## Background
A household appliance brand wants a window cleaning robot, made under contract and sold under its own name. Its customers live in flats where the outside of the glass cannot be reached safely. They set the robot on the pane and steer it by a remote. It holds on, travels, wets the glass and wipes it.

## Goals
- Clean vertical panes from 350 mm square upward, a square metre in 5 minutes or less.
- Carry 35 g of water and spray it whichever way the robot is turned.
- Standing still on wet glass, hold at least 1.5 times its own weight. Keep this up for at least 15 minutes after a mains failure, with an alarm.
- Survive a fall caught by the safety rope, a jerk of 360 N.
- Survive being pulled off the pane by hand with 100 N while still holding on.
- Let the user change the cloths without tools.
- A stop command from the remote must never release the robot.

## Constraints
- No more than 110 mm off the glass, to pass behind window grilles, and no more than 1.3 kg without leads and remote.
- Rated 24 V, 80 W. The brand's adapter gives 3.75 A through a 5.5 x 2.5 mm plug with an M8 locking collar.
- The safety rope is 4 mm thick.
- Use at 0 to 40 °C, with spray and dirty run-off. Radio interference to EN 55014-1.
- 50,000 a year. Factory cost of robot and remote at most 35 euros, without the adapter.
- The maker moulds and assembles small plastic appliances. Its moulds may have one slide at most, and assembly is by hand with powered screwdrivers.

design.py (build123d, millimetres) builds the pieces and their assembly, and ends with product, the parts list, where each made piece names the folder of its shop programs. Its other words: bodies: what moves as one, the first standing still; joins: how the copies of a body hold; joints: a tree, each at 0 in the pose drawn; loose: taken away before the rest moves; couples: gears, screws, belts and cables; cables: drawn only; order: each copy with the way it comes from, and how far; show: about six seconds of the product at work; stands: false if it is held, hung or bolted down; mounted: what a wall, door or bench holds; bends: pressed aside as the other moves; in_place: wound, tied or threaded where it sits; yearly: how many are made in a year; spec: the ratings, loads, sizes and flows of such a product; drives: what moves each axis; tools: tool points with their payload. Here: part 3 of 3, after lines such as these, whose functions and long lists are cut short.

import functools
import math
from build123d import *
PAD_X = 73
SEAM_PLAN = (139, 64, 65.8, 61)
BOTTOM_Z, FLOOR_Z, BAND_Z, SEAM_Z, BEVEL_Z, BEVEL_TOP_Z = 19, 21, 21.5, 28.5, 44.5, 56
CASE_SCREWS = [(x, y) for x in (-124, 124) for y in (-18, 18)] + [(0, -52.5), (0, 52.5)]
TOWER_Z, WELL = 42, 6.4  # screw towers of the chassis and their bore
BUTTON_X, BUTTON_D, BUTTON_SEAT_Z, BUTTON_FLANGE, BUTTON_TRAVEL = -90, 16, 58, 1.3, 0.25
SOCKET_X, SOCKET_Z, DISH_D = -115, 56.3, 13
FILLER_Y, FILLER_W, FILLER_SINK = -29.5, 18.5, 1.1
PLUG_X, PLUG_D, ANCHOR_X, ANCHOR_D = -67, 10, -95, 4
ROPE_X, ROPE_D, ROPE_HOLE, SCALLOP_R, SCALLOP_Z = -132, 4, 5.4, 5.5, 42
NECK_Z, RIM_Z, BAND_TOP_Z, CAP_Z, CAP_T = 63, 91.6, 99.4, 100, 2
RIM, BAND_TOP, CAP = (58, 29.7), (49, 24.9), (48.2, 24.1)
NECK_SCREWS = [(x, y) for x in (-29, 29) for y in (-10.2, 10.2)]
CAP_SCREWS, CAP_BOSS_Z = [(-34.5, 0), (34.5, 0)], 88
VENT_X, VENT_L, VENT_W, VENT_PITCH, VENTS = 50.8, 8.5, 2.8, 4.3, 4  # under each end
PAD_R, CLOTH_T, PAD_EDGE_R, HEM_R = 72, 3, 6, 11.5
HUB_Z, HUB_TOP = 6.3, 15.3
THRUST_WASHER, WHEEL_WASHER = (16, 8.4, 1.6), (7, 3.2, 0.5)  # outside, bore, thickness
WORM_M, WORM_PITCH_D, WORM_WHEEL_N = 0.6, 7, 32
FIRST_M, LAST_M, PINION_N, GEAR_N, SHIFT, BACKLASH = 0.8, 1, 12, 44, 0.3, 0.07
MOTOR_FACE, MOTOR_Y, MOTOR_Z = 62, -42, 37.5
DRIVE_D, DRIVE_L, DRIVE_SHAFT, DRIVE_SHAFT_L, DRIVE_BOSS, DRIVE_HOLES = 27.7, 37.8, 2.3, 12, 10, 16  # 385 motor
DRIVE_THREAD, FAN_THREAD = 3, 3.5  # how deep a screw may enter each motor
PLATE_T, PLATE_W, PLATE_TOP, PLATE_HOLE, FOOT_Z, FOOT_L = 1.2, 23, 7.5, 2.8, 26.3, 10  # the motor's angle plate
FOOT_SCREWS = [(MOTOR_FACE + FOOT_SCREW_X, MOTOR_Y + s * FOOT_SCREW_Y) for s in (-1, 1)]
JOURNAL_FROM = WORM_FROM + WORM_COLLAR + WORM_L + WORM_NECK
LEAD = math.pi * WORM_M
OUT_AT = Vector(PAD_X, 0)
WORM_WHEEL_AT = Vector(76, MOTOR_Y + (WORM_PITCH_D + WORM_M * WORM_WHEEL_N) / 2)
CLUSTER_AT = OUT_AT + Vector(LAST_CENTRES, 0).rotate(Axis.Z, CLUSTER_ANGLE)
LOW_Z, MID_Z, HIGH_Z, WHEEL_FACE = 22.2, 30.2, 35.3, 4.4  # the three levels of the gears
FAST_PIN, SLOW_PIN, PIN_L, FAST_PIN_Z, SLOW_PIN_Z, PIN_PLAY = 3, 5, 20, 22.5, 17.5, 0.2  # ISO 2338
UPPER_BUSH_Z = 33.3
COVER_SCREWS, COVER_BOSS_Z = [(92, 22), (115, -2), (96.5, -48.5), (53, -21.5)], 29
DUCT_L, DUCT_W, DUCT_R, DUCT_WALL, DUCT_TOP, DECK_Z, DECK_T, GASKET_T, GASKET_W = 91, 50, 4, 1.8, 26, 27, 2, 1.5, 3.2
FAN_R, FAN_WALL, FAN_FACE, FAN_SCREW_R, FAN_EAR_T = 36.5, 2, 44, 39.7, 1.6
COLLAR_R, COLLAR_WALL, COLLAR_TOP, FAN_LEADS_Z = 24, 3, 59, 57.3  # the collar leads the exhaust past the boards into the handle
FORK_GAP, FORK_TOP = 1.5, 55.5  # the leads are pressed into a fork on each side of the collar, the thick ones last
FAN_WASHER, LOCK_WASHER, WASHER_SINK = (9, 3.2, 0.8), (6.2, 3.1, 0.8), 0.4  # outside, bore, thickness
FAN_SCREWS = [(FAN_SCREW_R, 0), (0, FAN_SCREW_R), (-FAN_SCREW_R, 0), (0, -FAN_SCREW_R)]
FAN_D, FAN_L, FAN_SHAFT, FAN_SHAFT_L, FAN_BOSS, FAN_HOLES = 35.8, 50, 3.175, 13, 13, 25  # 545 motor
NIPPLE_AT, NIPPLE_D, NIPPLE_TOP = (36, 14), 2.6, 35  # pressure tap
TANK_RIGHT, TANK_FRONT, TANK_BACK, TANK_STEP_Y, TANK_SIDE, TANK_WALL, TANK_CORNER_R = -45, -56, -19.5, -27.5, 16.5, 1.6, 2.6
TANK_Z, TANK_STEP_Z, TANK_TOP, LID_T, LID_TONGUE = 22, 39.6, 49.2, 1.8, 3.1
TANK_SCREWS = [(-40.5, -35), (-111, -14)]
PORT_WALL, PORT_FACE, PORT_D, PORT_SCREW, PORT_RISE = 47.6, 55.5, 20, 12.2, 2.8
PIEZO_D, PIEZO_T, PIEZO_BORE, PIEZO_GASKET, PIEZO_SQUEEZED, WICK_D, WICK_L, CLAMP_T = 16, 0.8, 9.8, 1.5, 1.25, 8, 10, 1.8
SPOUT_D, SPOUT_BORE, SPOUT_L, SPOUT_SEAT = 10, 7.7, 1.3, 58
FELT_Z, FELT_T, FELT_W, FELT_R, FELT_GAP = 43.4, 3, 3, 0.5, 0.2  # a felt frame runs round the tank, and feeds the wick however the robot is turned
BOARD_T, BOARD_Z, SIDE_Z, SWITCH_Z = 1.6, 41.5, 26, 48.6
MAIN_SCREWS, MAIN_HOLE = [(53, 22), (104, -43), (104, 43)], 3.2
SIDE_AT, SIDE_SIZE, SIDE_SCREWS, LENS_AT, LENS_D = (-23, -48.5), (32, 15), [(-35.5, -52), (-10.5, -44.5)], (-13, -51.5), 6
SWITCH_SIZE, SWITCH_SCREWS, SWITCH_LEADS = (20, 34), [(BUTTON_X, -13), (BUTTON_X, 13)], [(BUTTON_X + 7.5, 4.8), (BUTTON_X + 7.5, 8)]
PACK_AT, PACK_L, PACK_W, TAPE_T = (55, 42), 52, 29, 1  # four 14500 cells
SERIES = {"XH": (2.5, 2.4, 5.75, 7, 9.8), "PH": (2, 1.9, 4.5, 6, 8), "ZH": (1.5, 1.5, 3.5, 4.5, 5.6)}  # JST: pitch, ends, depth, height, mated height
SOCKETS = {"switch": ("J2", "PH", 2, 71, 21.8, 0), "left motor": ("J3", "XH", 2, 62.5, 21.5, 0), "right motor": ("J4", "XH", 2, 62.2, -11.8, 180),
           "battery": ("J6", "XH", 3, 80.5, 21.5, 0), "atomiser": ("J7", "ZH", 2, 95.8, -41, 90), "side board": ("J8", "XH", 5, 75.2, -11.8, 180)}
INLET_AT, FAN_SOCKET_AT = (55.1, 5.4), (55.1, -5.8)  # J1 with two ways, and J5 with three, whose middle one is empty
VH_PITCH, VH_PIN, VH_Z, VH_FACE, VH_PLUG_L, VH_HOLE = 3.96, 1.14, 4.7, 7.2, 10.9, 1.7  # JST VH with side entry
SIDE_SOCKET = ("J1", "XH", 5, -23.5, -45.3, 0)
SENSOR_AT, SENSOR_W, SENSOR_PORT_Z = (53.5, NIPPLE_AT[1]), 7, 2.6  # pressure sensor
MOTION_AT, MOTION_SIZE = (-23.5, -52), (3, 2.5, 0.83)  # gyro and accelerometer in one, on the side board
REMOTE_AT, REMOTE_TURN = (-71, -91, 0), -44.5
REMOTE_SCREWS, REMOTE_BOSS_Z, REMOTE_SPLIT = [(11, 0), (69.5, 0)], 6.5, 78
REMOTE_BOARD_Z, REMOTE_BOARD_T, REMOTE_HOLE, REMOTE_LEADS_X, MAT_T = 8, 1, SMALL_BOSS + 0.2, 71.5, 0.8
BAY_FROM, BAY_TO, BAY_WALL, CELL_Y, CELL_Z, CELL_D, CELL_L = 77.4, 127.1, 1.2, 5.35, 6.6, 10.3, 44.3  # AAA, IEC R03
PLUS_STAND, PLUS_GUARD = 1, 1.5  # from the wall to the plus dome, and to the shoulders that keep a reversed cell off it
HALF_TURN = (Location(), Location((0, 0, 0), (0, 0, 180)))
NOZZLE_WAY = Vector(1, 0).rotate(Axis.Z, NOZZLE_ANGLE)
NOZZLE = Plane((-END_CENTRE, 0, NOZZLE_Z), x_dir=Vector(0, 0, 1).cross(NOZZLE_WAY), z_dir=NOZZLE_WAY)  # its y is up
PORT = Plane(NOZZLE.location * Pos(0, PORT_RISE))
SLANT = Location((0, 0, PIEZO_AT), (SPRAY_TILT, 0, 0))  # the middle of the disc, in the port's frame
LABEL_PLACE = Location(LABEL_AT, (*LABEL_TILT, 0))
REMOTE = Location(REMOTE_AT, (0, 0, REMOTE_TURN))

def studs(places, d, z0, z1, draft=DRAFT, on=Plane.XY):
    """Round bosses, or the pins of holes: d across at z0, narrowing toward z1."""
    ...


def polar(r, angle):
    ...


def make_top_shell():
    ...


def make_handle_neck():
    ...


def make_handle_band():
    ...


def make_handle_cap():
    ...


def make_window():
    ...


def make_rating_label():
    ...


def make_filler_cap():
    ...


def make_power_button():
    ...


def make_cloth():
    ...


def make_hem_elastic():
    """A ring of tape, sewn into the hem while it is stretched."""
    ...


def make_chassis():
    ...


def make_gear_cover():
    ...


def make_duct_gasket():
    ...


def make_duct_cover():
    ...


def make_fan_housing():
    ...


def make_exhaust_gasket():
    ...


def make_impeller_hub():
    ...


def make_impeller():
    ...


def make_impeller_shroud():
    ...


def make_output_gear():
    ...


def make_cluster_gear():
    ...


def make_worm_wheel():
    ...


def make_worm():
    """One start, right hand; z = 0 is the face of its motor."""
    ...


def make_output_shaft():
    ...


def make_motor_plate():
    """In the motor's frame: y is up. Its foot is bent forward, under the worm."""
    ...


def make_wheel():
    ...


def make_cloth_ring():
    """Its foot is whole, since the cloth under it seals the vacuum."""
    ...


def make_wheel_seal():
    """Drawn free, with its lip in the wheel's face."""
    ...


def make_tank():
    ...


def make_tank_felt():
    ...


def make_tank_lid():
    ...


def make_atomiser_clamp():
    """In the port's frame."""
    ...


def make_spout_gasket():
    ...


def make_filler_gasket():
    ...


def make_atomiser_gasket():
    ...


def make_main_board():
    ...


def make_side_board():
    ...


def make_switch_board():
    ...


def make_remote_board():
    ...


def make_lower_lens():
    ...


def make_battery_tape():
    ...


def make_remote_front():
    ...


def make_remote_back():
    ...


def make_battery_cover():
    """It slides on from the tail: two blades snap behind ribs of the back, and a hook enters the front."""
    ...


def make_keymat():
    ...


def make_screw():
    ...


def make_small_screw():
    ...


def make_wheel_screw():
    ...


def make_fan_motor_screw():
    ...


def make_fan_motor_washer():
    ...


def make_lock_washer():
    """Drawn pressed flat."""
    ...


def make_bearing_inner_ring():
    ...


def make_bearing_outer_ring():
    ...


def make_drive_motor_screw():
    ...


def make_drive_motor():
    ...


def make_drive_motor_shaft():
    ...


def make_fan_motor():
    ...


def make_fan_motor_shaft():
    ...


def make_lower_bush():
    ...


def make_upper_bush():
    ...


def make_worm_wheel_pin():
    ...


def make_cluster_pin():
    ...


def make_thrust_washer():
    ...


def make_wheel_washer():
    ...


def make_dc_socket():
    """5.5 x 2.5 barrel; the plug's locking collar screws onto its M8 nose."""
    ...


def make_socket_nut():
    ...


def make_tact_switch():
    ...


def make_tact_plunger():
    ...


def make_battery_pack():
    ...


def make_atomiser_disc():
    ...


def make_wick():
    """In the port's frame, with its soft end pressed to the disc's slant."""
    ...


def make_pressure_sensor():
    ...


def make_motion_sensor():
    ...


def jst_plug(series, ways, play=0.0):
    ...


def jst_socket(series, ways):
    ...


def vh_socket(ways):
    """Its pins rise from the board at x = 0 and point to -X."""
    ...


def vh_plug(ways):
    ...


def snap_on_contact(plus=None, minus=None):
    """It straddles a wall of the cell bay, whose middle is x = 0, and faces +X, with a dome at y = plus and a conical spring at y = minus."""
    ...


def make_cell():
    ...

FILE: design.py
KNOT_X, KNOT_Z = -SEAM_PLAN[0] - ROPE_D / 2, 37


def make_rope_eye():
    """The end of the safety rope, led through the body and knotted."""
    low, high = SEAM_Z - ROPE_D / 2, SCALLOP_Z + ROPE_D / 2
    with BuildPart() as turn:
        Cylinder(5.4, 3.7)
        fillet(turn.edges().filter_by(GeomType.CIRCLE), 1.7)
    with BuildPart() as eye:
        with BuildLine(Plane.XZ) as way:
            FilletPolyline((KNOT_X, low), (ROPE_X, low), (ROPE_X, high), (KNOT_X, high), radius=2.6, close=True)
        with BuildSketch(Plane(way.line.edges()[0] @ 0, z_dir=way.line.edges()[0] % 0)):
            Circle(ROPE_D / 2)
        sweep()
        with Locations(*[Location((KNOT_X - x, 0, KNOT_Z + z), (0, 90, 0)) for x, z in ((2, -1.5), (5, 0.3))]):
            add(turn.part)
        add(studs([(0, 0)], ROPE_D, 4, 10, 0, Plane((KNOT_X, 0, KNOT_Z), z_dir=(-1, 0, 0))))
    return eye.part


# Places


def bearing(a, b):
    return math.degrees(math.atan2(b.Y - a.Y, b.X - a.X))


def meshed(a, a_turn, a_teeth, b, b_teeth):
    """How far the gear at b is turned to lie in the teeth of the gear at a."""
    return bearing(b, a) + 180 / b_teeth - (a_turn - bearing(a, b)) * a_teeth / b_teeth


def at(place, z=0.0, turn=0.0):
    x, y, *_ = tuple(place)
    return Location((x, y, z), (0, 0, turn))


def from_below(place, z):
    return at(place, z) * Rot(180, 0, 0)


CLUSTER_TURN = meshed(OUT_AT, 0, GEAR_N, CLUSTER_AT, PINION_N)
WORM_WHEEL_TURN = meshed(CLUSTER_AT, CLUSTER_TURN, GEAR_N, WORM_WHEEL_AT, PINION_N)
WORM_TURN = -360 * (WORM_WHEEL_AT.X - MOTOR_FACE) / LEAD - (WORM_WHEEL_TURN + 90) * WORM_WHEEL_N
MOTOR = Plane((MOTOR_FACE, MOTOR_Y, MOTOR_Z), x_dir=(0, 1, 0), z_dir=(1, 0, 0)).location
FAN = from_below((0, 0), FAN_FACE)
ENDS = HALF_TURN[::-1]  # copy 1 of each drive piece is at the tank end, copy 2 at the other
BOARD_TOP, TACT_Z, DISC = BOARD_Z + BOARD_T, SWITCH_Z + BOARD_T, PORT.location * SLANT
CONNECTORS = [((series, ways), at((x, y), BOARD_TOP, turn)) for _, series, ways, x, y, turn in SOCKETS.values()] + [(SIDE_SOCKET[1:3], at(SIDE_SOCKET[3:5], SIDE_Z + BOARD_T, SIDE_SOCKET[5]))]
CONNECTOR_NAMES = {("PH", 2): "Switch", ("ZH", 2): "Atomiser", ("XH", 2): "Two-way", ("XH", 3): "Three-way", ("XH", 5): "Five-way"}
CELL_X, CELL_FOOT = (BAY_FROM + BAY_TO) / 2, (BAY_TO - BAY_FROM) / 2 - PLUS_STAND - CELL_L

if __name__ == "__main__":
    gear_cover, motor_plate, worm, worm_wheel = make_gear_cover(), make_motor_plate(), make_worm(), make_worm_wheel()
    cluster_gear, output_gear, output_shaft = make_cluster_gear(), make_output_gear(), make_output_shaft()
    wheel, cloth_ring, cloth, wheel_seal, atomiser_gasket = make_wheel(), make_cloth_ring(), make_cloth(), make_wheel_seal(), make_atomiser_gasket()
    drive_motor, drive_motor_shaft, lower_bush, upper_bush = make_drive_motor(), make_drive_motor_shaft(), make_lower_bush(), make_upper_bush()
    worm_wheel_pin, cluster_pin, thrust_washer, cell = make_worm_wheel_pin(), make_cluster_pin(), make_thrust_washer(), make_cell()
    screw, small_screw, wheel_screw, wheel_washer = make_screw(), make_small_screw(), make_wheel_screw(), make_wheel_washer()
    fan_motor_screw, fan_motor_washer, lock_washer, drive_motor_screw = make_fan_motor_screw(), make_fan_motor_washer(), make_lock_washer(), make_drive_motor_screw()
    inner_ring, outer_ring, hem_elastic = make_bearing_inner_ring(), make_bearing_outer_ring(), make_hem_elastic()
    sockets, plugs = ({kind: make(*kind) for kind in CONNECTOR_NAMES} for make in (jst_socket, jst_plug))
    assembly = Compound(children=[
        Location() * make_chassis(),  # Chassis-1
        Location() * make_top_shell(),  # Top shell-1
        Location() * make_handle_neck(),  # Handle neck-1
        Location() * make_handle_band(),  # Handle band-1
        Location() * make_handle_cap(),  # Handle cap-1
        Location() * make_window(),  # Window-1
        LABEL_PLACE * make_rating_label(),  # Rating label-1
        Location() * make_filler_cap(),  # Filler cap-1
        Location() * make_power_button(),  # Power button-1
        at((SOCKET_X, 0), SOCKET_Z) * make_dc_socket(),  # DC socket-1
        at((SOCKET_X, 0), SOCKET_Z - 6, 30) * make_socket_nut(),  # Socket nut-1
        Location() * make_rope_eye(),  # Rope eye-1
        *[from_below(place, TOWER_Z - 3) * screw for place in CASE_SCREWS],  # Case screw
        *[from_below(place, NECK_Z - 2) * screw for place in NECK_SCREWS],  # Neck screw
        *[from_below(place, CAP_BOSS_Z - 2) * screw for place in CAP_SCREWS],  # Cap screw
        *[end * gear_cover for end in ENDS],  # Gear cover
        *[end * at(place, COVER_BOSS_Z + 2) * screw for end in ENDS for place in COVER_SCREWS],  # Cover screw
        *[end * MOTOR * drive_motor for end in ENDS],  # Drive motor
        *[end * MOTOR * drive_motor_shaft for end in ENDS],  # Drive motor shaft
        *[end * MOTOR * motor_plate for end in ENDS],  # Motor plate
        *[end * MOTOR * Pos(s * DRIVE_HOLES / 2, 0, PLATE_T) * drive_motor_screw for end in ENDS for s in (-1, 1)],  # Drive motor screw
        *[end * MOTOR * Rot(0, 0, WORM_TURN) * worm for end in ENDS],  # Worm
        *[end * MOTOR * Pos(0, 0, JOURNAL_FROM) * inner_ring for end in ENDS],  # Bearing inner ring
        *[end * MOTOR * Pos(0, 0, JOURNAL_FROM) * outer_ring for end in ENDS],  # Bearing outer ring
        *[end * at(place, FOOT_Z + PLATE_T) * small_screw for end in ENDS for place in FOOT_SCREWS],  # Foot screw
        *[end * at(WORM_WHEEL_AT, 0, WORM_WHEEL_TURN) * worm_wheel for end in ENDS],  # Worm wheel
        *[end * at(WORM_WHEEL_AT, FAST_PIN_Z) * worm_wheel_pin for end in ENDS],  # Worm wheel pin
        *[end * at(CLUSTER_AT, 0, CLUSTER_TURN) * cluster_gear for end in ENDS],  # Cluster gear
        *[end * at(CLUSTER_AT, SLOW_PIN_Z) * cluster_pin for end in ENDS],  # Cluster pin
        *[end * at(OUT_AT) * output_gear for end in ENDS],  # Output gear
        *[end * at(OUT_AT) * output_shaft for end in ENDS],  # Output shaft
        *[end * from_below(OUT_AT, BOTTOM_Z) * lower_bush for end in ENDS],  # Lower bush
        *[end * from_below(OUT_AT, UPPER_BUSH_Z) * upper_bush for end in ENDS],  # Upper bush
        *[end * at(OUT_AT, HUB_TOP) * thrust_washer for end in ENDS],  # Thrust washer
        *[end * at(OUT_AT) * wheel_seal for end in ENDS],  # Wheel seal
        *[end * at(OUT_AT) * wheel for end in ENDS],  # Wheel
        *[end * from_below(OUT_AT, HUB_Z) * wheel_washer for end in ENDS],  # Wheel washer
        *[end * from_below(OUT_AT, HUB_Z - WHEEL_WASHER[2]) * wheel_screw for end in ENDS],  # Wheel screw
        *[end * at(OUT_AT) * cloth_ring for end in ENDS],  # Cloth ring
        *[end * at(OUT_AT) * cloth for end in ENDS],  # Cloth
        *[end * at(OUT_AT) * hem_elastic for end in ENDS],  # Hem elastic
        Pos(0, 0, DECK_Z - GASKET_T) * make_duct_gasket(),  # Duct gasket-1
        Location() * make_duct_cover(),  # Duct cover-1
        Location() * make_fan_housing(),  # Fan housing-1
        FAN * make_fan_motor(),  # Fan motor-1
        FAN * make_fan_motor_shaft(),  # Fan motor shaft-1
        *[FAN * Pos(s * FAN_HOLES / 2, 0, FAN_WALL - WASHER_SINK) * fan_motor_washer for s in (-1, 1)],  # Fan motor washer
        *[FAN * Pos(s * FAN_HOLES / 2, 0, FAN_WALL - WASHER_SINK + FAN_WASHER[2]) * lock_washer for s in (-1, 1)],  # Lock washer
        *[FAN * Pos(s * FAN_HOLES / 2, 0, FAN_WALL - WASHER_SINK + FAN_WASHER[2] + LOCK_WASHER[2]) * fan_motor_screw for s in (-1, 1)],  # Fan motor screw
        Pos(0, 0, COLLAR_TOP) * make_exhaust_gasket(),  # Exhaust gasket-1
        Location() * make_impeller_hub(),  # Impeller hub-1
        Location() * make_impeller(),  # Impeller-1
        Location() * make_impeller_shroud(),  # Impeller shroud-1
        *[at(place, DECK_Z + DECK_T + FAN_EAR_T) * screw for place in FAN_SCREWS],  # Fan screw
        Location() * make_tank(),  # Tank-1
        Location() * make_tank_lid(),  # Tank lid-1

        Pos(0, 0, FELT_Z) * make_tank_felt(),  # Tank felt-1
        at((PLUG_X, FILLER_Y), TANK_TOP + LID_T) * make_filler_gasket(),  # Filler gasket-1
        *[at(place, TANK_TOP + LID_T) * screw for place in TANK_SCREWS],  # Tank screw
        PORT.location * make_wick(),  # Wick-1
        *[DISC * Pos(0, 0, z) * atomiser_gasket for z in (-PIEZO_T / 2 - PIEZO_GASKET, PIEZO_T / 2)],  # Atomiser gasket
        DISC * Pos(0, 0, -PIEZO_T / 2) * make_atomiser_disc(),  # Atomiser disc-1
        PORT.location * make_atomiser_clamp(),  # Atomiser clamp-1
        NOZZLE.location * Pos(0, 0, SPOUT_SEAT) * make_spout_gasket(),  # Spout gasket-1
        *[PORT.location * Pos(s * PORT_SCREW, 0, PORT_FACE + CLAMP_T) * small_screw for s in (-1, 1)],  # Clamp screw
        at(PACK_AT, FLOOR_Z) * make_battery_tape(),  # Battery tape-1
        at(PACK_AT, FLOOR_Z + TAPE_T) * make_battery_pack(),  # Battery pack-1
        Pos(0, 0, BOARD_Z) * make_main_board(),  # Main board-1
        *[at(place, BOARD_TOP) * screw for place in MAIN_SCREWS],  # Board screw
        at(SENSOR_AT, BOARD_TOP) * make_pressure_sensor(),  # Pressure sensor-1
        at(INLET_AT, BOARD_TOP) * vh_socket(2),  # Inlet socket-1
        at(INLET_AT, BOARD_TOP) * vh_plug(2),  # Inlet plug-1
        at(FAN_SOCKET_AT, BOARD_TOP) * vh_socket(3),  # Fan socket-1
        at(FAN_SOCKET_AT, BOARD_TOP) * vh_plug(3),  # Fan plug-1
        *[place * sockets[kind] for kind, place in CONNECTORS if kind == ("PH", 2)],  # Switch socket
        *[place * plugs[kind] for kind, place in CONNECTORS if kind == ("PH", 2)],  # Switch plug
        *[place * sockets[kind] for kind, place in CONNECTORS if kind == ("ZH", 2)],  # Atomiser socket
        *[place * plugs[kind] for kind, place in CONNECTORS if kind == ("ZH", 2)],  # Atomiser plug
        *[place * sockets[kind] for kind, place in CONNECTORS if kind == ("XH", 2)],  # Two-way socket
        *[place * plugs[kind] for kind, place in CONNECTORS if kind == ("XH", 2)],  # Two-way plug
        *[place * sockets[kind] for kind, place in CONNECTORS if kind == ("XH", 3)],  # Three-way socket
        *[place * plugs[kind] for kind, place in CONNECTORS if kind == ("XH", 3)],  # Three-way plug
        *[place * sockets[kind] for kind, place in CONNECTORS if kind == ("XH", 5)],  # Five-way socket
        *[place * plugs[kind] for kind, place in CONNECTORS if kind == ("XH", 5)],  # Five-way plug
        Pos(0, 0, SIDE_Z) * make_side_board(),  # Side board-1
        at(MOTION_AT, SIDE_Z + BOARD_T) * make_motion_sensor(),  # Motion sensor-1
        *[at(place, SIDE_Z + BOARD_T) * small_screw for place in SIDE_SCREWS],  # Side board screw
        at(LENS_AT, FLOOR_Z) * make_lower_lens(),  # Lower lens-1
        Pos(0, 0, SWITCH_Z) * make_switch_board(),  # Switch board-1
        *[from_below(place, SWITCH_Z) * small_screw for place in SWITCH_SCREWS],  # Switch board screw
        at((BUTTON_X, 0), TACT_Z) * make_tact_switch(),  # Tact switch-1
        at((BUTTON_X, 0), TACT_Z) * make_tact_plunger(),  # Tact plunger-1
        REMOTE * make_remote_front(),  # Remote front-1
        REMOTE * make_remote_back(),  # Remote back-1
        REMOTE * make_battery_cover(),  # Battery cover-1
        REMOTE * make_keymat(),  # Keymat-1
        REMOTE * Pos(0, 0, REMOTE_BOARD_Z) * make_remote_board(),  # Remote board-1
        REMOTE * Pos(BAY_FROM - BAY_WALL / 2, -CELL_Y) * snap_on_contact(plus=0),  # Cell contact-1
        REMOTE * Pos(BAY_FROM - BAY_WALL / 2, CELL_Y) * snap_on_contact(minus=0),  # Spring contact-1
        REMOTE * at((BAY_TO + BAY_WALL / 2, 0), 0, 180) * snap_on_contact(-CELL_Y, CELL_Y),  # Bridge contact-1
        *[REMOTE * Location((CELL_X + s * CELL_FOOT, s * CELL_Y, CELL_Z), (0, s * 90, 0)) * cell for s in (-1, 1)],  # Cell
        *[REMOTE * from_below(place, REMOTE_BOSS_Z - 1.3) * small_screw for place in REMOTE_SCREWS],  # Remote screw
    ])


def copies(name, count, first=1):
    return [f"{name}-{k}" for k in range(first, first + count)]


def made(name, material, finish, **more):
    return {name: {"folder": name.lower().replace(" ", "_"), "material": material, "finish": finish, **more}}


def bought(name, what, material, finish, grams, **more):
    return {name: {"bought": what, "material": material, "finish": finish, "grams": grams, **more}}


def face_threads(d, pitch, apart, depth):
    return [{"male": False, "d": d, "pitch": pitch, "from": [x, 0, 0], "to": [x, 0, -depth]} for x in (-apart / 2, apart / 2)]


def put(names, way=(0, 0, 1), travel=40, **more):
    return {"put": [names] if isinstance(names, str) else names, "from": list(way), "travel": travel, **more}


def group(name, first, *steps):
    return {"group": name, "steps": [{"put": [first] if isinstance(first, str) else first}, *steps]}


def wire(d, finish, corners, bend=3.3, body="frame"):
    """A cable along corners that are rounded to bend x d."""
    corners = [Vector(corner) for corner in corners]
    ways = [(b - a).normalized() for a, b in zip(corners, corners[1:])]
    through = [(corners[0], ways[0])]
    for corner, before, after in zip(corners[1:], ways, ways[1:]):
        reach = max(bend * d * math.tan(math.radians(before.get_angle(after)) / 2), d)
        through += [(corner - before * reach, before), (corner + after * reach, after)]
    through.append((corners[-1], ways[-1]))
    return {"d": d, "finish": finish, "through": [[body, [round(v, 2) for v in point], [round(v, 3) for v in way]] for point, way in through]}


def plug_pins(kind, place, rise):
    """For each way of a plug, the corner above it and the point where its wire enters."""
    (pitch, *_, mated), ways = SERIES[kind[0]], kind[1]
    return [[(place * Pos((k - (ways - 1) / 2) * pitch, 0, mated + z)).position for z in (rise, 0)] for k in range(ways)]


def harness(socket, d, colours, starts, run, beside=(0.5, 0.8, 0.6)):
    """Wires that lie side by side from their starts along one run to a plug on the main board."""
    kind, place = CONNECTORS[list(SOCKETS).index(socket)]
    shifts = [Vector(beside) * d * (k - (kind[1] - 1) / 2) for k in range(kind[1])]
    ends = plug_pins(kind, place, 3.4 * d + 0.8)
    return [wire(d, f"{colour} plastic", [*start, *[Vector(corner) + shift for corner in run], *end]) for colour, start, shift, end in zip(colours, starts, shifts, ends)]


def into_side_plug(socket, y):
    return [(x, socket[1] + y, BOARD_TOP + VH_Z) for x in (31, socket[0] - VH_FACE - VH_PLUG_L)]


WHITE, BLACK, REMOTE_BLACK = "#eceef4 plastic", "#111113 plastic", "#23252b plastic"
DRIVE_MOTOR, FAN_MOTOR = "small brushed DC motor 385, 24 V, 9000 rpm, EMC suppressed", "brushed DC motor 545, 24 V 60 W, 20000 rpm, EMC suppressed"  # chokes, and 4.7 nF from each brush to the can, in the end cap
TACT = "tactile switch 6 x 6 x 5, surface mount, 5 N"
SIDES = (("A1", 1, -1), ("A2", 2, 1))  # axis, copy, sign
PLUG_AMPS = {"XH": 3, "PH": 2, "ZH": 1}
RATIO = WORM_WHEEL_N * (GEAR_N / PINION_N) ** 2
MOTOR_TORQUE, MOTOR_LIMIT, MOTOR_RPM = 0.008, 0.013, 7500  # N m at its best point and at the driver's current limit
LEAD_ANGLE, WORM_FRICTION, SPUR_EFFICIENCY, BEARING_EFFICIENCY = math.atan(WORM_M / WORM_PITCH_D), 0.08, 0.96, 0.95  # greased brass on acetal
EFFICIENCY = math.tan(LEAD_ANGLE) / math.tan(LEAD_ANGLE + math.atan(WORM_FRICTION / math.cos(math.radians(20)))) * SPUR_EFFICIENCY**2 * BEARING_EFFICIENCY
RATED_TORQUE, PEAK_TORQUE = (round(torque * RATIO * EFFICIENCY, 2) for torque in (MOTOR_TORQUE, MOTOR_LIMIT))
ALONG_REMOTE = polar(1, REMOTE_TURN)
BELOW = (0, 0, -1)
PAIR, STACKED, FORK_Y = ("red", "black"), (0, 0, 1.05), COLLAR_R + COLLAR_WALL + FORK_GAP / 2
TAB_X, TAB_Z, FAN_TAB_Y, FAN_TAB_Z = MOTOR_FACE - DRIVE_L - 5, 0.33 * DRIVE_D, 0.33 * FAN_D, FAN_FACE + FAN_L + 1.8
MAIN_SOCKETS, SIDE_ENTRY = ["Switch socket-1", "Atomiser socket-1", *copies("Two-way socket", 2), "Three-way socket-1", "Five-way socket-1"], ["Inlet socket-1", "Fan socket-1"]
ALL_SOCKETS = [*MAIN_SOCKETS, "Five-way socket-2"]
CONTACTS = ["Cell contact-1", "Spring contact-1", "Bridge contact-1"]
PAD = ("Output shaft", "Output gear", "Thrust washer", "Wheel", "Wheel washer", "Wheel screw", "Cloth ring", "Cloth", "Hem elastic")
FRAME = {  # the pieces of the body, by their number of copies
    1: ("Chassis", "Top shell", "Handle neck", "Handle band", "Handle cap", "Window", "Rating label", "Filler cap", "DC socket", "Socket nut", "Rope eye", "Duct gasket", "Duct cover",
        "Fan housing", "Fan motor", "Exhaust gasket", "Tank", "Tank lid", "Tank felt", "Filler gasket", "Wick", "Atomiser disc", "Atomiser clamp", "Spout gasket", "Battery tape", "Battery pack",
        "Main board", "Pressure sensor", "Inlet socket", "Inlet plug", "Fan socket", "Fan plug", "Switch socket", "Switch plug", "Atomiser socket", "Atomiser plug", "Three-way socket",
        "Three-way plug", "Side board", "Motion sensor", "Lower lens", "Switch board", "Tact switch"),
    2: ("Cap screw", "Gear cover", "Drive motor", "Motor plate", "Bearing outer ring", "Worm wheel pin", "Cluster pin", "Lower bush", "Upper bush", "Wheel seal", "Fan motor screw", "Fan motor washer",
        "Lock washer", "Tank screw", "Atomiser gasket", "Clamp screw", "Two-way socket", "Two-way plug", "Five-way socket", "Five-way plug", "Side board screw", "Switch board screw"),
    3: ("Board screw",), 4: ("Neck screw", "Drive motor screw", "Foot screw", "Fan screw"), 6: ("Case screw",), 8: ("Cover screw",)}
SWING, SCRUB, FAN_STEP = 20, 180, 1800

product = {
    "name": "Twin-disc window cleaning robot with remote",
    "yearly": 50000,
    "pieces": {
        **made("Chassis", "ABS", BLACK),
        **made("Top shell", "ABS", WHITE),
        **made("Handle neck", "ABS", WHITE),
        **made("Handle band", "ABS", "#0d1220 plastic"),
        **made("Handle cap", "ABS", WHITE),
        **made("Window", "PC", "#15130f plastic"),
        **made("Lower lens", "PC", "#15130f plastic"),
        **made("Rating label", "PC", "#3a3b3c plastic"),
        **made("Filler cap", "silicone", "#383c46 rubber"),
        **made("Power button", "ABS", WHITE),
        **made("Gear cover", "ABS", BLACK),
        **made("Motor plate", "galvanised steel DX51D", "zinc steel"),
        **made("Worm", "brass C360", "brass"),
        **made("Worm wheel", "acetal (POM)", "white plastic"),
        **made("Cluster gear", "PA6-GF30", "#e6dfc8 plastic"),
        **made("Output gear", "acetal (POM)", "white plastic"),
        **made("Output shaft", "stainless steel 303", "stainless steel"),
        **made("Wheel seal", "rubber NBR", "black rubber"),
        **made("Wheel", "PA6-GF30", BLACK),
        **made("Cloth ring", "ABS", BLACK),
        **made("Cloth", "fabric", "#9ba3ac fabric"),  # microfibre, whose pile is drawn smooth
        **made("Duct gasket", "foam", "black foam"),
        **made("Duct cover", "ABS", BLACK),
        **made("Fan housing", "ABS", BLACK),
        **made("Impeller hub", "brass C360", "brass"),
        **made("Impeller", "PA6-GF30", "dark grey plastic"),
        **made("Impeller shroud", "PA6-GF30", "dark grey plastic"),
        **made("Tank", "ABS", "#cfd8dc plastic"),
        **made("Tank lid", "ABS", "#cfd8dc plastic"),
        **made("Atomiser gasket", "silicone", "white rubber"),
        **made("Filler gasket", "foam", "black foam"),
        **made("Spout gasket", "foam", "black foam"),
        **made("Exhaust gasket", "foam", "black foam"),
        **made("Tank felt", "felt", "white felt"),
        **made("Atomiser clamp", "ABS", WHITE),
        **made("Battery tape", "foam", "black foam"),
        **made("Main board", "FR4", "green"),
        **made("Side board", "FR4", "green"),
        **made("Switch board", "FR4", "green"),
        **made("Remote board", "FR4", "green"),
        **made("Remote front", "ABS", REMOTE_BLACK),
        **made("Remote back", "ABS", REMOTE_BLACK),
        **made("Battery cover", "ABS", REMOTE_BLACK),
        **made("Keymat", "silicone", "#181b24 rubber"),
        **bought("Drive motor", DRIVE_MOTOR, "steel", "zinc steel", 75.2, threads=face_threads(2.5, 0.45, DRIVE_HOLES, DRIVE_THREAD)),
        **bought("Drive motor shaft", DRIVE_MOTOR, "steel", "steel", 0.48),
        **bought("Fan motor", FAN_MOTOR, "steel", "zinc steel", 158.4, threads=face_threads(3, 0.5, FAN_HOLES, FAN_THREAD)),
        **bought("Fan motor shaft", FAN_MOTOR, "steel", "steel", 0.98),
        **bought("Lower bush", "flanged sintered bush 8 x 12 x 8, flange 16 x 2", "sintered bronze SINT-A50, oil-soaked", "bronze", 4.48),
        **bought("Upper bush", "flanged sintered bush 6 x 10 x 6, flange 14 x 2", "sintered bronze SINT-A50, oil-soaked", "bronze", 2.9),
        **bought("Thrust washer", "ptfe washer M8, 8.4 x 16 x 1.6", "PTFE", "white plastic", 0.5),
        **bought("DC socket", "DC barrel socket 5.5 x 2.5, panel, M8 locking nose, 24 V 5 A", "brass", "nickel", 4,
                 threads=[{"male": True, "d": 8, "pitch": 1, "from": [0, 0, 0], "to": [0, 0, -7.5]}]),
        **bought("Tact switch", TACT, "pa6", "black plastic", 0.25),
        **bought("Tact plunger", TACT, "pom", "grey plastic", 0.03),
        **bought("Battery pack", "lithium-ion battery pack 4 x 14500, 14.8 V 500 mAh 10 C, with protection and balancing board and 10 k thermistor", "PVC", "#1557d6 plastic", 75),
        **bought("Atomiser disc", "ultrasonic atomiser disc 16 mm, 108 kHz, 2 W", "stainless steel", "stainless steel", 0.7),
        **bought("Wick", "cotton humidifier wick 8 x 10", "felt", "white felt", 0.2),
        **bought("Pressure sensor", "gauge pressure sensor -10 to 0 kPa, side port, 3.3 V", "PPS", "black plastic", 0.4),
        **bought("Motion sensor", "six-axis motion sensor, gyro and accelerometer, 3 x 2.5 x 0.83, surface mount, 3.3 V", "FR4", "black plastic", 0.02),
        **bought("Rope eye", "braided polyester safety rope 4 mm x 4 m, 150 kgf (its knotted end)", "fabric", "#14161c fabric", 1.5),
        **bought("Hem elastic", "knitted elastic tape 5 x 0.8, 250 long, sewn into a ring", "fabric", "white fabric", 0.8),
        **bought("Fan motor washer", "large or penny washer ISO7093 M3, 9 x 0.8, zinc steel", "steel", "zinc steel", 0.35),
        **bought("Lock washer", "spring lock washer M3, DIN 127 B, 3.1 x 6.2 x 0.8", "spring steel", "zinc steel", 0.11),
        **{name: piece for (series, ways), word in CONNECTOR_NAMES.items() for kind in ("socket", "plug")
           for name, piece in bought(f"{word} {kind}", f"JST {series} connector {kind}, {ways} ways, {PLUG_AMPS[series]} A", "pa6", "#f1eddc plastic", 0.1 * ways).items()},
        **bought("Inlet socket", "JST VH connector socket, side entry, 2 ways, 10 A", "pa6", "#f1eddc plastic", 0.7),
        **bought("Inlet plug", "JST VH connector plug, 2 ways, 10 A", "pa6", "#f1eddc plastic", 0.7),
        **bought("Fan socket", "JST VH connector socket, side entry, 3 ways, 10 A", "pa6", "#f1eddc plastic", 1),
        **bought("Fan plug", "JST VH connector plug, 3 ways, 10 A", "pa6", "#f1eddc plastic", 0.9),
        **bought("Cell contact", "snap-on battery contact clip for AAA, single, plus dome", "spring steel", "nickel", 0.2, flexible=True),
        **bought("Spring contact", "snap-on battery contact clip for AAA, single, conical spring 7 long of wire 0.4", "spring steel", "nickel", 0.25, flexible=True),
        **bought("Bridge contact", "snap-on battery contact clip for AAA, dual, plus dome and conical spring 7 long of wire 0.4", "spring steel", "nickel", 0.4, flexible=True),
        "Cell": {"bought": "CELL AAA"},
        **{f"Bearing {ring} ring": {"bought": "BEARING 683"} for ring in ("inner", "outer")},
        "Socket nut": {"bought": "ISO4035 M8x1"},
        "Worm wheel pin": {"bought": "ISO2338 3x20"},
        "Cluster pin": {"bought": "ISO2338 5x20"},
        "Wheel washer": {"bought": "ISO7089 M3"},
        "Wheel screw": {"bought": "ISO7045 M3x8"},
        "Fan motor screw": {"bought": "ISO7380 M3x6"},
        "Drive motor screw": {"bought": "ISO7045 M2.5x4"},
        **{f"{name} screw": {"bought": "TAPPING 2.9x9.5"} for name in ("Case", "Neck", "Cap", "Cover", "Fan", "Tank", "Board")},
        **{f"{name} screw": {"bought": "TAPPING 2.2x6.5"} for name in ("Foot", "Clamp", "Side board", "Switch board", "Remote")},
    },
    "bodies": {
        "A1 pad": [f"{name}-1" for name in PAD],
        "frame": [copy for count, names in FRAME.items() for name in names for copy in copies(name, count)],
        "A2 pad": [f"{name}-2" for name in PAD],
        "fan": ["Fan motor shaft-1", "Impeller hub-1", "Impeller-1", "Impeller shroud-1"],
        "button": ["Power button-1", "Tact plunger-1"],
        "remote": ["Remote front-1", "Remote back-1", "Battery cover-1", "Keymat-1", "Remote board-1", *CONTACTS, *copies("Cell", 2), *copies("Remote screw", 2)],
        **{f"{axis} {body}": [f"{name}-{k}" for name in names] for axis, k, _ in SIDES for body, names in (
            ("cluster", ("Cluster gear",)), ("worm wheel", ("Worm wheel",)), ("rotor", ("Drive motor shaft", "Worm", "Bearing inner ring")))},
    },
    "joins": [
        *[[f"{a}-{k}", b if b[-1].isdigit() else f"{b}-{k}", how] for k in (1, 2) for a, b, how in (
            ("Lower bush", "Chassis-1", "press"), ("Upper bush", "Gear cover", "press"), ("Worm wheel pin", "Chassis-1", "press"), ("Cluster pin", "Chassis-1", "press"),
            ("Output gear", "Output shaft", "press"),  # on a knurl, which the lathe rolls but is drawn plain
            ("Worm", "Drive motor shaft", "press"), ("Bearing inner ring", "Worm", "press"), ("Wheel seal", "Chassis-1", "glue"),
            ("Cloth ring", "Wheel", "snap"), ("Hem elastic", "Cloth", "sew"),
            ("Cloth", "Cloth ring", "snap"),  # its elastic hem is stretched over the ring
            ("Wheel screw", "Output shaft", "glue"))],  # thread locker, which a screwdriver still undoes
        *[[screw, f"Drive motor-{k}", "glue"] for k in (1, 2) for screw in copies("Drive motor screw", 2, 2 * k - 1)],  # thread locker too
        ["Impeller hub-1", "Fan motor shaft-1", "press"], ["Impeller-1", "Impeller hub-1", "overmould"],
        ["Impeller shroud-1", "Impeller-1", "weld"], ["Tank lid-1", "Tank-1", "weld"],  # ultrasonic; the ridges that melt away aren't drawn
        ["Wick-1", "Tank-1", "press"],
        *[[f"{gasket} gasket-1", seat, "glue"] for gasket, seat in (("Duct", "Duct cover-1"), ("Exhaust", "Fan housing-1"), ("Filler", "Tank lid-1"), ("Spout", "Atomiser clamp-1"))],  # self-adhesive
        *[[contact, "Remote front-1", "clamp"] for contact in CONTACTS], ["Battery cover-1", "Remote back-1", "snap"],
        ["Window-1", "Top shell-1", "glue"], ["Rating label-1", "Top shell-1", "glue"], ["Lower lens-1", "Chassis-1", "glue"], ["Filler cap-1", "Top shell-1", "snap"],
        ["Battery tape-1", "Chassis-1", "glue"], ["Battery pack-1", "Battery tape-1", "glue"],
        ["Tact switch-1", "Switch board-1", "solder"], ["Pressure sensor-1", "Main board-1", "solder"], ["Five-way socket-2", "Side board-1", "solder"], ["Motion sensor-1", "Side board-1", "solder"],
        *[[socket, "Main board-1", "solder"] for socket in MAIN_SOCKETS + SIDE_ENTRY],
        *[[socket.replace("socket", "plug"), socket, "press"] for socket in ALL_SOCKETS + SIDE_ENTRY],  # held by their contacts and a catch, and pulled by hand
    ],
    "joints": [
        {"name": "A1", "type": "hinge", "on": "A1 pad", "moves": "frame", "at": [-PAD_X, 0, FLOOR_Z], "axis": [0, 0, -1]},
        {"name": "A2", "type": "hinge", "on": "frame", "moves": "A2 pad", "at": [PAD_X, 0, FLOOR_Z], "axis": [0, 0, 1]},
        *[{"name": f"{axis} {body}", "type": "hinge", "on": "frame", "moves": f"{axis} {body}", "at": [s * place.X, s * place.Y, z], "axis": way}
          for axis, _, s in SIDES for body, place, z, way in (
              ("cluster", CLUSTER_AT, MID_Z, [0, 0, 1]), ("worm wheel", WORM_WHEEL_AT, HIGH_Z, [0, 0, 1]), ("rotor", Vector(MOTOR_FACE, MOTOR_Y), MOTOR_Z, [s, 0, 0]))],
        {"name": "fan", "type": "hinge", "on": "frame", "moves": "fan", "at": [0, 0, FAN_FACE], "axis": [0, 0, 1]},
        {"name": "power", "type": "slide", "on": "frame", "moves": "button", "at": [BUTTON_X, 0, BUTTON_SEAT_Z], "axis": [0, 0, -1], "range": [0, BUTTON_TRAVEL]},
        {"name": "remote", "type": "slide", "on": "A1 pad", "moves": "remote", "at": list(REMOTE_AT), "axis": [0, 0, 1], "range": [0, CAP_Z + 20], "loose": True},
        # The remote's keys sink on their webs, and the filler cap's flap bends up; both are drawn at rest, with no joint
    ],
    "couples": [couple for axis, k, _ in SIDES for couple in (
        {"follows": f"{axis} cluster", "drive": axis, "ratio": -GEAR_N / PINION_N, "between": [f"Cluster gear-{k}", f"Output gear-{k}"]},
        {"follows": f"{axis} worm wheel", "drive": f"{axis} cluster", "ratio": -GEAR_N / PINION_N, "between": [f"Worm wheel-{k}", f"Cluster gear-{k}"]},
        {"follows": f"{axis} rotor", "drive": f"{axis} worm wheel", "ratio": -WORM_WHEEL_N, "between": [f"Worm-{k}", f"Worm wheel-{k}"]})],
    "bends": [[f"Wheel seal-{k}", f"Wheel-{k}"] for _, k, _ in SIDES],  # the wheel's face presses the lip aside
    "drives": [
        *[{"joint": axis, "by": [f"Drive motor-{k}", f"Drive motor shaft-{k}"], "rated": RATED_TORQUE, "peak": PEAK_TORQUE, "speed": round(6 * MOTOR_RPM / RATIO)} for axis, k, _ in SIDES],
        {"joint": "fan", "by": ["Fan motor-1", "Fan motor shaft-1"], "rated": 0.022, "peak": 0.03, "speed": 6 * 20000},
    ],
    "tools": [*[{"on": f"Cloth-{k}", "at": [s * PAD_X, 0, 0], "payload_kg": 0} for _, k, s in SIDES],  # the cloths only wipe; all that it carries is its water
              {"on": "Tank-1", "at": [PLUG_X, (TANK_FRONT + TANK_BACK) / 2, (TANK_Z + TANK_TOP) / 2], "payload_kg": 0.035}],
    # Supply: 24 V 3.75 A from the adapter, through the DC socket, J1 (10 A) and a 4 A fuse. The adapter and its lead are left out
    # At most it gives 3.7 A: 2.2 to the fan, 1.2 to the pads, 0.13 to the 5 V rail and 0.19 to the charger. While the fan takes more, a comparator stops the pads.
    # Backup: 14.8 V 0.5 Ah from the pack on J6, through a 3 A fuse and a MOSFET that cuts it off in store, stepped up to 20.2 V. The fan then takes 17 W for 2250 Pa, for over 20 minutes:
    # the pads press with 44 N, and hold the robot's 11 N down to a friction of 0.25. They stand still, and the buzzer sounds.
    # Charger: CN3704, 0.24 A up to 16.8 V within 1%, full in 2.5 hours. It ends the charge, and stops by the pack's thermistor under 0 and over 50 C.
    # Motor rail: the higher of the two, through a Schottky diode each. 5 V 0.6 A from a step-down converter, 3.3 V 0.1 A from a regulator behind it.
    # Fan motor: 1.1 A at work, chopped at 3.3 A, MOSFET Q1 with a shunt, J5 (10 A). Pad motors: 0.4 A each, limited to 0.6 A, H-bridges U5 and U6 with shunts, J3 and J4. They have no brakes or encoders.
    # Atomiser disc: 2 W from 5 V, MOSFET Q2 and its tapped choke, J7. Motion sensor and lower receiver: 3.3 V, J8. Power button: J2. Pressure sensor: on the board, by a hose.
    # Through the controller, the power button, held for 2 seconds, stops all three motors, and the remote's stop key the pads. Nothing cuts the fan outright, since the robot hangs by it:
    # a latch that outlasts a reset of the controller keeps fan and pack switched on.
    # Remote: 3 V from two AAA cells.
    "cables": [
        # The two leads of the shell lie in loops over the left gear cover, long enough for the shell to lie beside the chassis while they are plugged in
        *[wire(1.5, f"{colour} plastic", [(SOCKET_X + 1, 2 * s, SOCKET_Z - 12.8),
                                           *[(x, y, z + 0.8 * s) for x, y, z in ((-102, 7, 41.8), (-50, 7, 41.8), (-50, -3.5, 41.8), (-98, -3.5, 41.8), (-98, -14, 41.8), (-41, -14, 42.8), (-41, 12, 46), (-22, FORK_Y, 48.4), (18, FORK_Y, 48.4))],
                                           *into_side_plug(INLET_AT, s * VH_PITCH / 2)]) for s, colour in zip((-1, 1), PAIR)],
        *harness("switch", 1, ("white", "white"), [[(x, y, SWITCH_Z), (x, y, SWITCH_Z - 4)] for x, y in SWITCH_LEADS],
                 [(-70, 6.4, 45.4), (-46, 6.4, 45.4), (-46, -2, 46), (-76, -2, 47), (-76, -10, 48), (-36, -10, 49), (-36, 12, 46), (-16, FORK_Y, 45.6), (20, FORK_Y, 45.6), (32, 24, 48), (44, 26, 56.5), (60, 27.5, 56.5)], STACKED),
        *harness("left motor", 1.2, PAIR, [[(-TAB_X, -MOTOR_Y, MOTOR_Z - TAB_Z), (-13, -MOTOR_Y, MOTOR_Z - TAB_Z), (-12, -MOTOR_Y - 1, 45)], [(-TAB_X, -MOTOR_Y, MOTOR_Z + TAB_Z), (-10, -MOTOR_Y, MOTOR_Z + TAB_Z)]],
                 [(6, 39, 47), (20, 33, 55), (36, 24, 58), (50, 22, 57.5)]),
        *harness("right motor", 1.2, PAIR, [[(TAB_X, MOTOR_Y, MOTOR_Z - TAB_Z), (11, MOTOR_Y, MOTOR_Z - TAB_Z)], [(TAB_X, MOTOR_Y, MOTOR_Z + TAB_Z), (12.5, MOTOR_Y, MOTOR_Z + TAB_Z)]],
                 [(11, -39, 55), (24, -24, 56), (46, -12.5, 57.8)]),
        *[wire(1.5, f"{colour} plastic", [(-1.5, s * FAN_TAB_Y, FAN_TAB_Z), (-10, s * FAN_TAB_Y, FAN_TAB_Z), (-20.5, s * 0.8, FAN_TAB_Z), (-20.5, s * 0.8, FAN_LEADS_Z), (-33.3 - 0.8 * s, s * 0.8, FAN_LEADS_Z),
                                           *[(x, y, z + 0.8 * s) for x, y, z in ((-33.3, -14, 55), (-18, -FORK_Y, 52.6), (18, -FORK_Y, 52.6))], *into_side_plug(FAN_SOCKET_AT, s * VH_PITCH)]) for s, colour in zip((-1, 1), PAIR)],
        *harness("battery", 1.2, ("red", "yellow", "black"), [[(PACK_AT[0] - PACK_L / 2, y, 44), (22.5, y, 44), (22.5, y, 54.5)] for y in (37, 39, 41)], [(44, 37, 54.5), (68, 32, 56)]),
        *harness("atomiser", 0.8, PAIR, [[(DISC * Pos(s * 0.6, -PIEZO_D / 2, 0)).position, PORT.from_local_coords((s * 0.6, -14.5 + s * 0.4, PORT_WALL + 1.7))] for s in (-1, 1)],
                 [(-84.6, TANK_FRONT - 0.3, 25), (-42, TANK_FRONT - 0.3, 25), (-41, -48, 42), (-24, -30, 45), (-8, -FORK_Y, 45), (20, -FORK_Y, 45), (36, -22, 51), (70, -23, 50), (84, -38, 52.2)], STACKED),
        *harness("side board", 0.9, ["white"] * 5, [pin[::-1] for pin in plug_pins(*CONNECTORS[-1], 11)], [(-11, -FORK_Y, 48.4), (21, -FORK_Y, 48.4), (40, -23.5, 56), (62, -21, 57)], STACKED),
        wire(2.8, "white silicone rubber hose", [(*NIPPLE_AT, NIPPLE_TOP), (*NIPPLE_AT, BOARD_TOP + SENSOR_PORT_Z), (SENSOR_AT[0] - SENSOR_W / 2 - 4.5, SENSOR_AT[1], BOARD_TOP + SENSOR_PORT_Z)], 3.1),  # it is stretched over both nipples, and drawn only to their tips
        *[wire(0.8, f"{colour} plastic", [(REMOTE * Pos(x, s * CELL_Y, z)).position for x, z in ((BAY_FROM - BAY_WALL - 0.45, 4.6), (REMOTE_LEADS_X, 4.6), (REMOTE_LEADS_X, REMOTE_BOARD_Z))], body="remote")
          for s, colour in zip((-1, 1), PAIR)],
        wire(ROPE_D, "#14161c fabric", [(KNOT_X - 10, 0, KNOT_Z), (-160, 0, KNOT_Z - 1), (-184, 2, 27), (-200, -8, 2), (-192, -40, 2), (-166, -42, 2), (-166, -12, 6.5), (-196, 4, 6.5)]),  # only the start of the rope's 4 m
    ],
    "order": [
        {"put": ["Chassis-1"]},
        put(copies("Lower bush", 2), BELOW, 15),
        put([*copies("Worm wheel pin", 2), *copies("Cluster pin", 2), "Lower lens-1"]),
        *[step for axis, k, s in SIDES for step in (
            group(f"{axis} output", f"Output shaft-{k}", put(f"Output gear-{k}")),
            put(f"@{axis} output"),
            put(f"Cluster gear-{k}"),
            group(f"{axis} motor", [f"Drive motor-{k}", f"Drive motor shaft-{k}"], put(f"Motor plate-{k}", (s, 0, 0), 20), put(copies("Drive motor screw", 2, 2 * k - 1), (s, 0, 0), 20),
                  put(f"Worm-{k}", (s, 0, 0), 20), put([f"Bearing inner ring-{k}", f"Bearing outer ring-{k}"], (s, 0, 0), 10)),
            put(f"@{axis} motor"),
            put(copies("Foot screw", 2, 2 * k - 1)),
            put(f"Worm wheel-{k}"),
            group(f"{axis} cover", f"Gear cover-{k}", put(f"Upper bush-{k}", BELOW, 25)),
            put(f"@{axis} cover"),
            put(copies("Cover screw", 4, 4 * k - 3)))],
        group("duct", "Duct cover-1", put("Duct gasket-1", BELOW, 10)),
        put("@duct"),
        group("impeller", "Impeller hub-1", put("Impeller-1", travel=15), put("Impeller shroud-1", BELOW, 15)),  # the impeller is moulded round its hub
        group("fan", "Fan housing-1", put(["Fan motor-1", "Fan motor shaft-1"]), *[put(copies(name, 2), BELOW, 25) for name in ("Fan motor washer", "Lock washer", "Fan motor screw")],
              put("@impeller", BELOW, 20), put("Exhaust gasket-1", travel=45)),
        put("@fan"),
        put(copies("Fan screw", 4), travel=70),
        group("tank", "Tank-1", put("Wick-1", NOZZLE_WAY, 30), put("Tank felt-1"), put("Tank lid-1"), put("Filler gasket-1"),
              *[put(names, NOZZLE_WAY, 30) for names in ("Atomiser gasket-1", "Atomiser disc-1", "Atomiser gasket-2", "Atomiser clamp-1", copies("Clamp screw", 2), "Spout gasket-1")]),
        put("@tank", travel=80),
        put(copies("Tank screw", 2), travel=60),
        put("Battery tape-1", travel=80),
        put("Battery pack-1", travel=80),
        group("side board", "Side board-1", put(["Five-way socket-2", "Motion sensor-1"])),
        put("@side board", travel=80),
        put(copies("Side board screw", 2), travel=80),
        group("main board", "Main board-1", put([*MAIN_SOCKETS, *SIDE_ENTRY, "Pressure sensor-1"])),
        put("@main board", travel=60),
        put(copies("Board screw", 3), travel=60),
        group("handle", "Handle neck-1", put("Handle band-1"), put("Handle cap-1"), put(copies("Cap screw", 2), BELOW)),
        group("switch", "Switch board-1", put(["Tact switch-1", "Tact plunger-1"])),
        group("shell", "Top shell-1", put("@handle"), put(copies("Neck screw", 4), BELOW, 45), put(["Window-1", "Rating label-1", "DC socket-1"], travel=15),
              put("Socket nut-1", BELOW), put("Power button-1", BELOW), put("@switch", BELOW), put(copies("Switch board screw", 2), BELOW)),  # the supply lead is soldered to the socket's tags here
        put([socket.replace("socket", "plug") for socket in ALL_SOCKETS], travel=70),  # with the shell lying beside the chassis
        {"put": ["Inlet plug-1", "Fan plug-1"], "path": [[-8, 0, 0], [0, 0, 70]]},
        put("@shell", travel=80),
        put(copies("Case screw", 6), BELOW),
        put("Filler cap-1", travel=15),
        put([*copies("Wheel seal", 2), *copies("Thrust washer", 2)], BELOW, 20),
        put(copies("Wheel", 2), BELOW, 20),
        put(copies("Wheel washer", 2), BELOW, 20),
        put(copies("Wheel screw", 2), BELOW, 20),
        *[step for axis, k, _ in SIDES for step in (
            group(f"{axis} bonnet", f"Cloth-{k}", {"put": [f"Hem elastic-{k}"], "in_place": "threaded"}),
            group(f"{axis} cloth", f"Cloth ring-{k}", put(f"@{axis} bonnet", BELOW, 25)),
            put(f"@{axis} cloth", BELOW, 25))],
        {"put": ["Rope eye-1"], "in_place": "tied"},  # led through the shell's eye, and knotted
        group("remote", "Remote front-1", put("Keymat-1", BELOW, 15), put("Remote board-1", BELOW, 15), put(CONTACTS, BELOW, 15),
              put("Remote back-1", BELOW, 15), put(copies("Remote screw", 2), BELOW, 15), put(copies("Cell", 2), BELOW, 15)),
        put("@remote"),
        put("Battery cover-1", ALONG_REMOTE, 66),
    ],
    "stands": False, "mounted": ["Cloth-1"],  # nothing is bolted: at work the vacuum under its pads holds it on the pane, and put down it lies on them
    "show": [
        {"move": {"power": BUTTON_TRAVEL}, "seconds": 0.3},
        {"move": {"power": 0, "fan": 720}, "seconds": 0.7},
        *[{"move": {"A1": side * SWING, "A2": scrub * SCRUB, "fan": 720 + k * FAN_STEP}, "seconds": 1.3} for k, (side, scrub) in enumerate(((-1, 1), (1, 0), (-1, 1), (0, 0)), 1)],
    ],
    "spec": {
        "grams": 1010 + 55,
        "size": [None, None, CAP_Z], "volts": 24, "watts": 80,
        "flows": [{"of": "air", "bar": 0.03, "in": [s * PAD_X, 25, CLOTH_T + 3], "out": [s * VENT_X, 0, 84], "bore": 2} for s in (-1, 1)],  # the air comes through the cloths, which are drawn solid
        "loads": [{"on": "Top shell-1", "newtons": 360, "way": [-1, 0, 0], "at": [ROPE_X - 3, 0, KNOT_Z]},  # the rope catches a fall; the pads have then left the pane, and only its mass pulls back
                  {"on": "Handle neck-1", "newtons": 100, "way": [0, 0, 1], "at": [0, RIM[1] - 3, RIM_Z - 4]},  # it is pulled off the pane with the fan running
                  *[{"joint": axis, "newton_metres": PEAK_TORQUE} for axis, _, _ in SIDES]],
    },
}
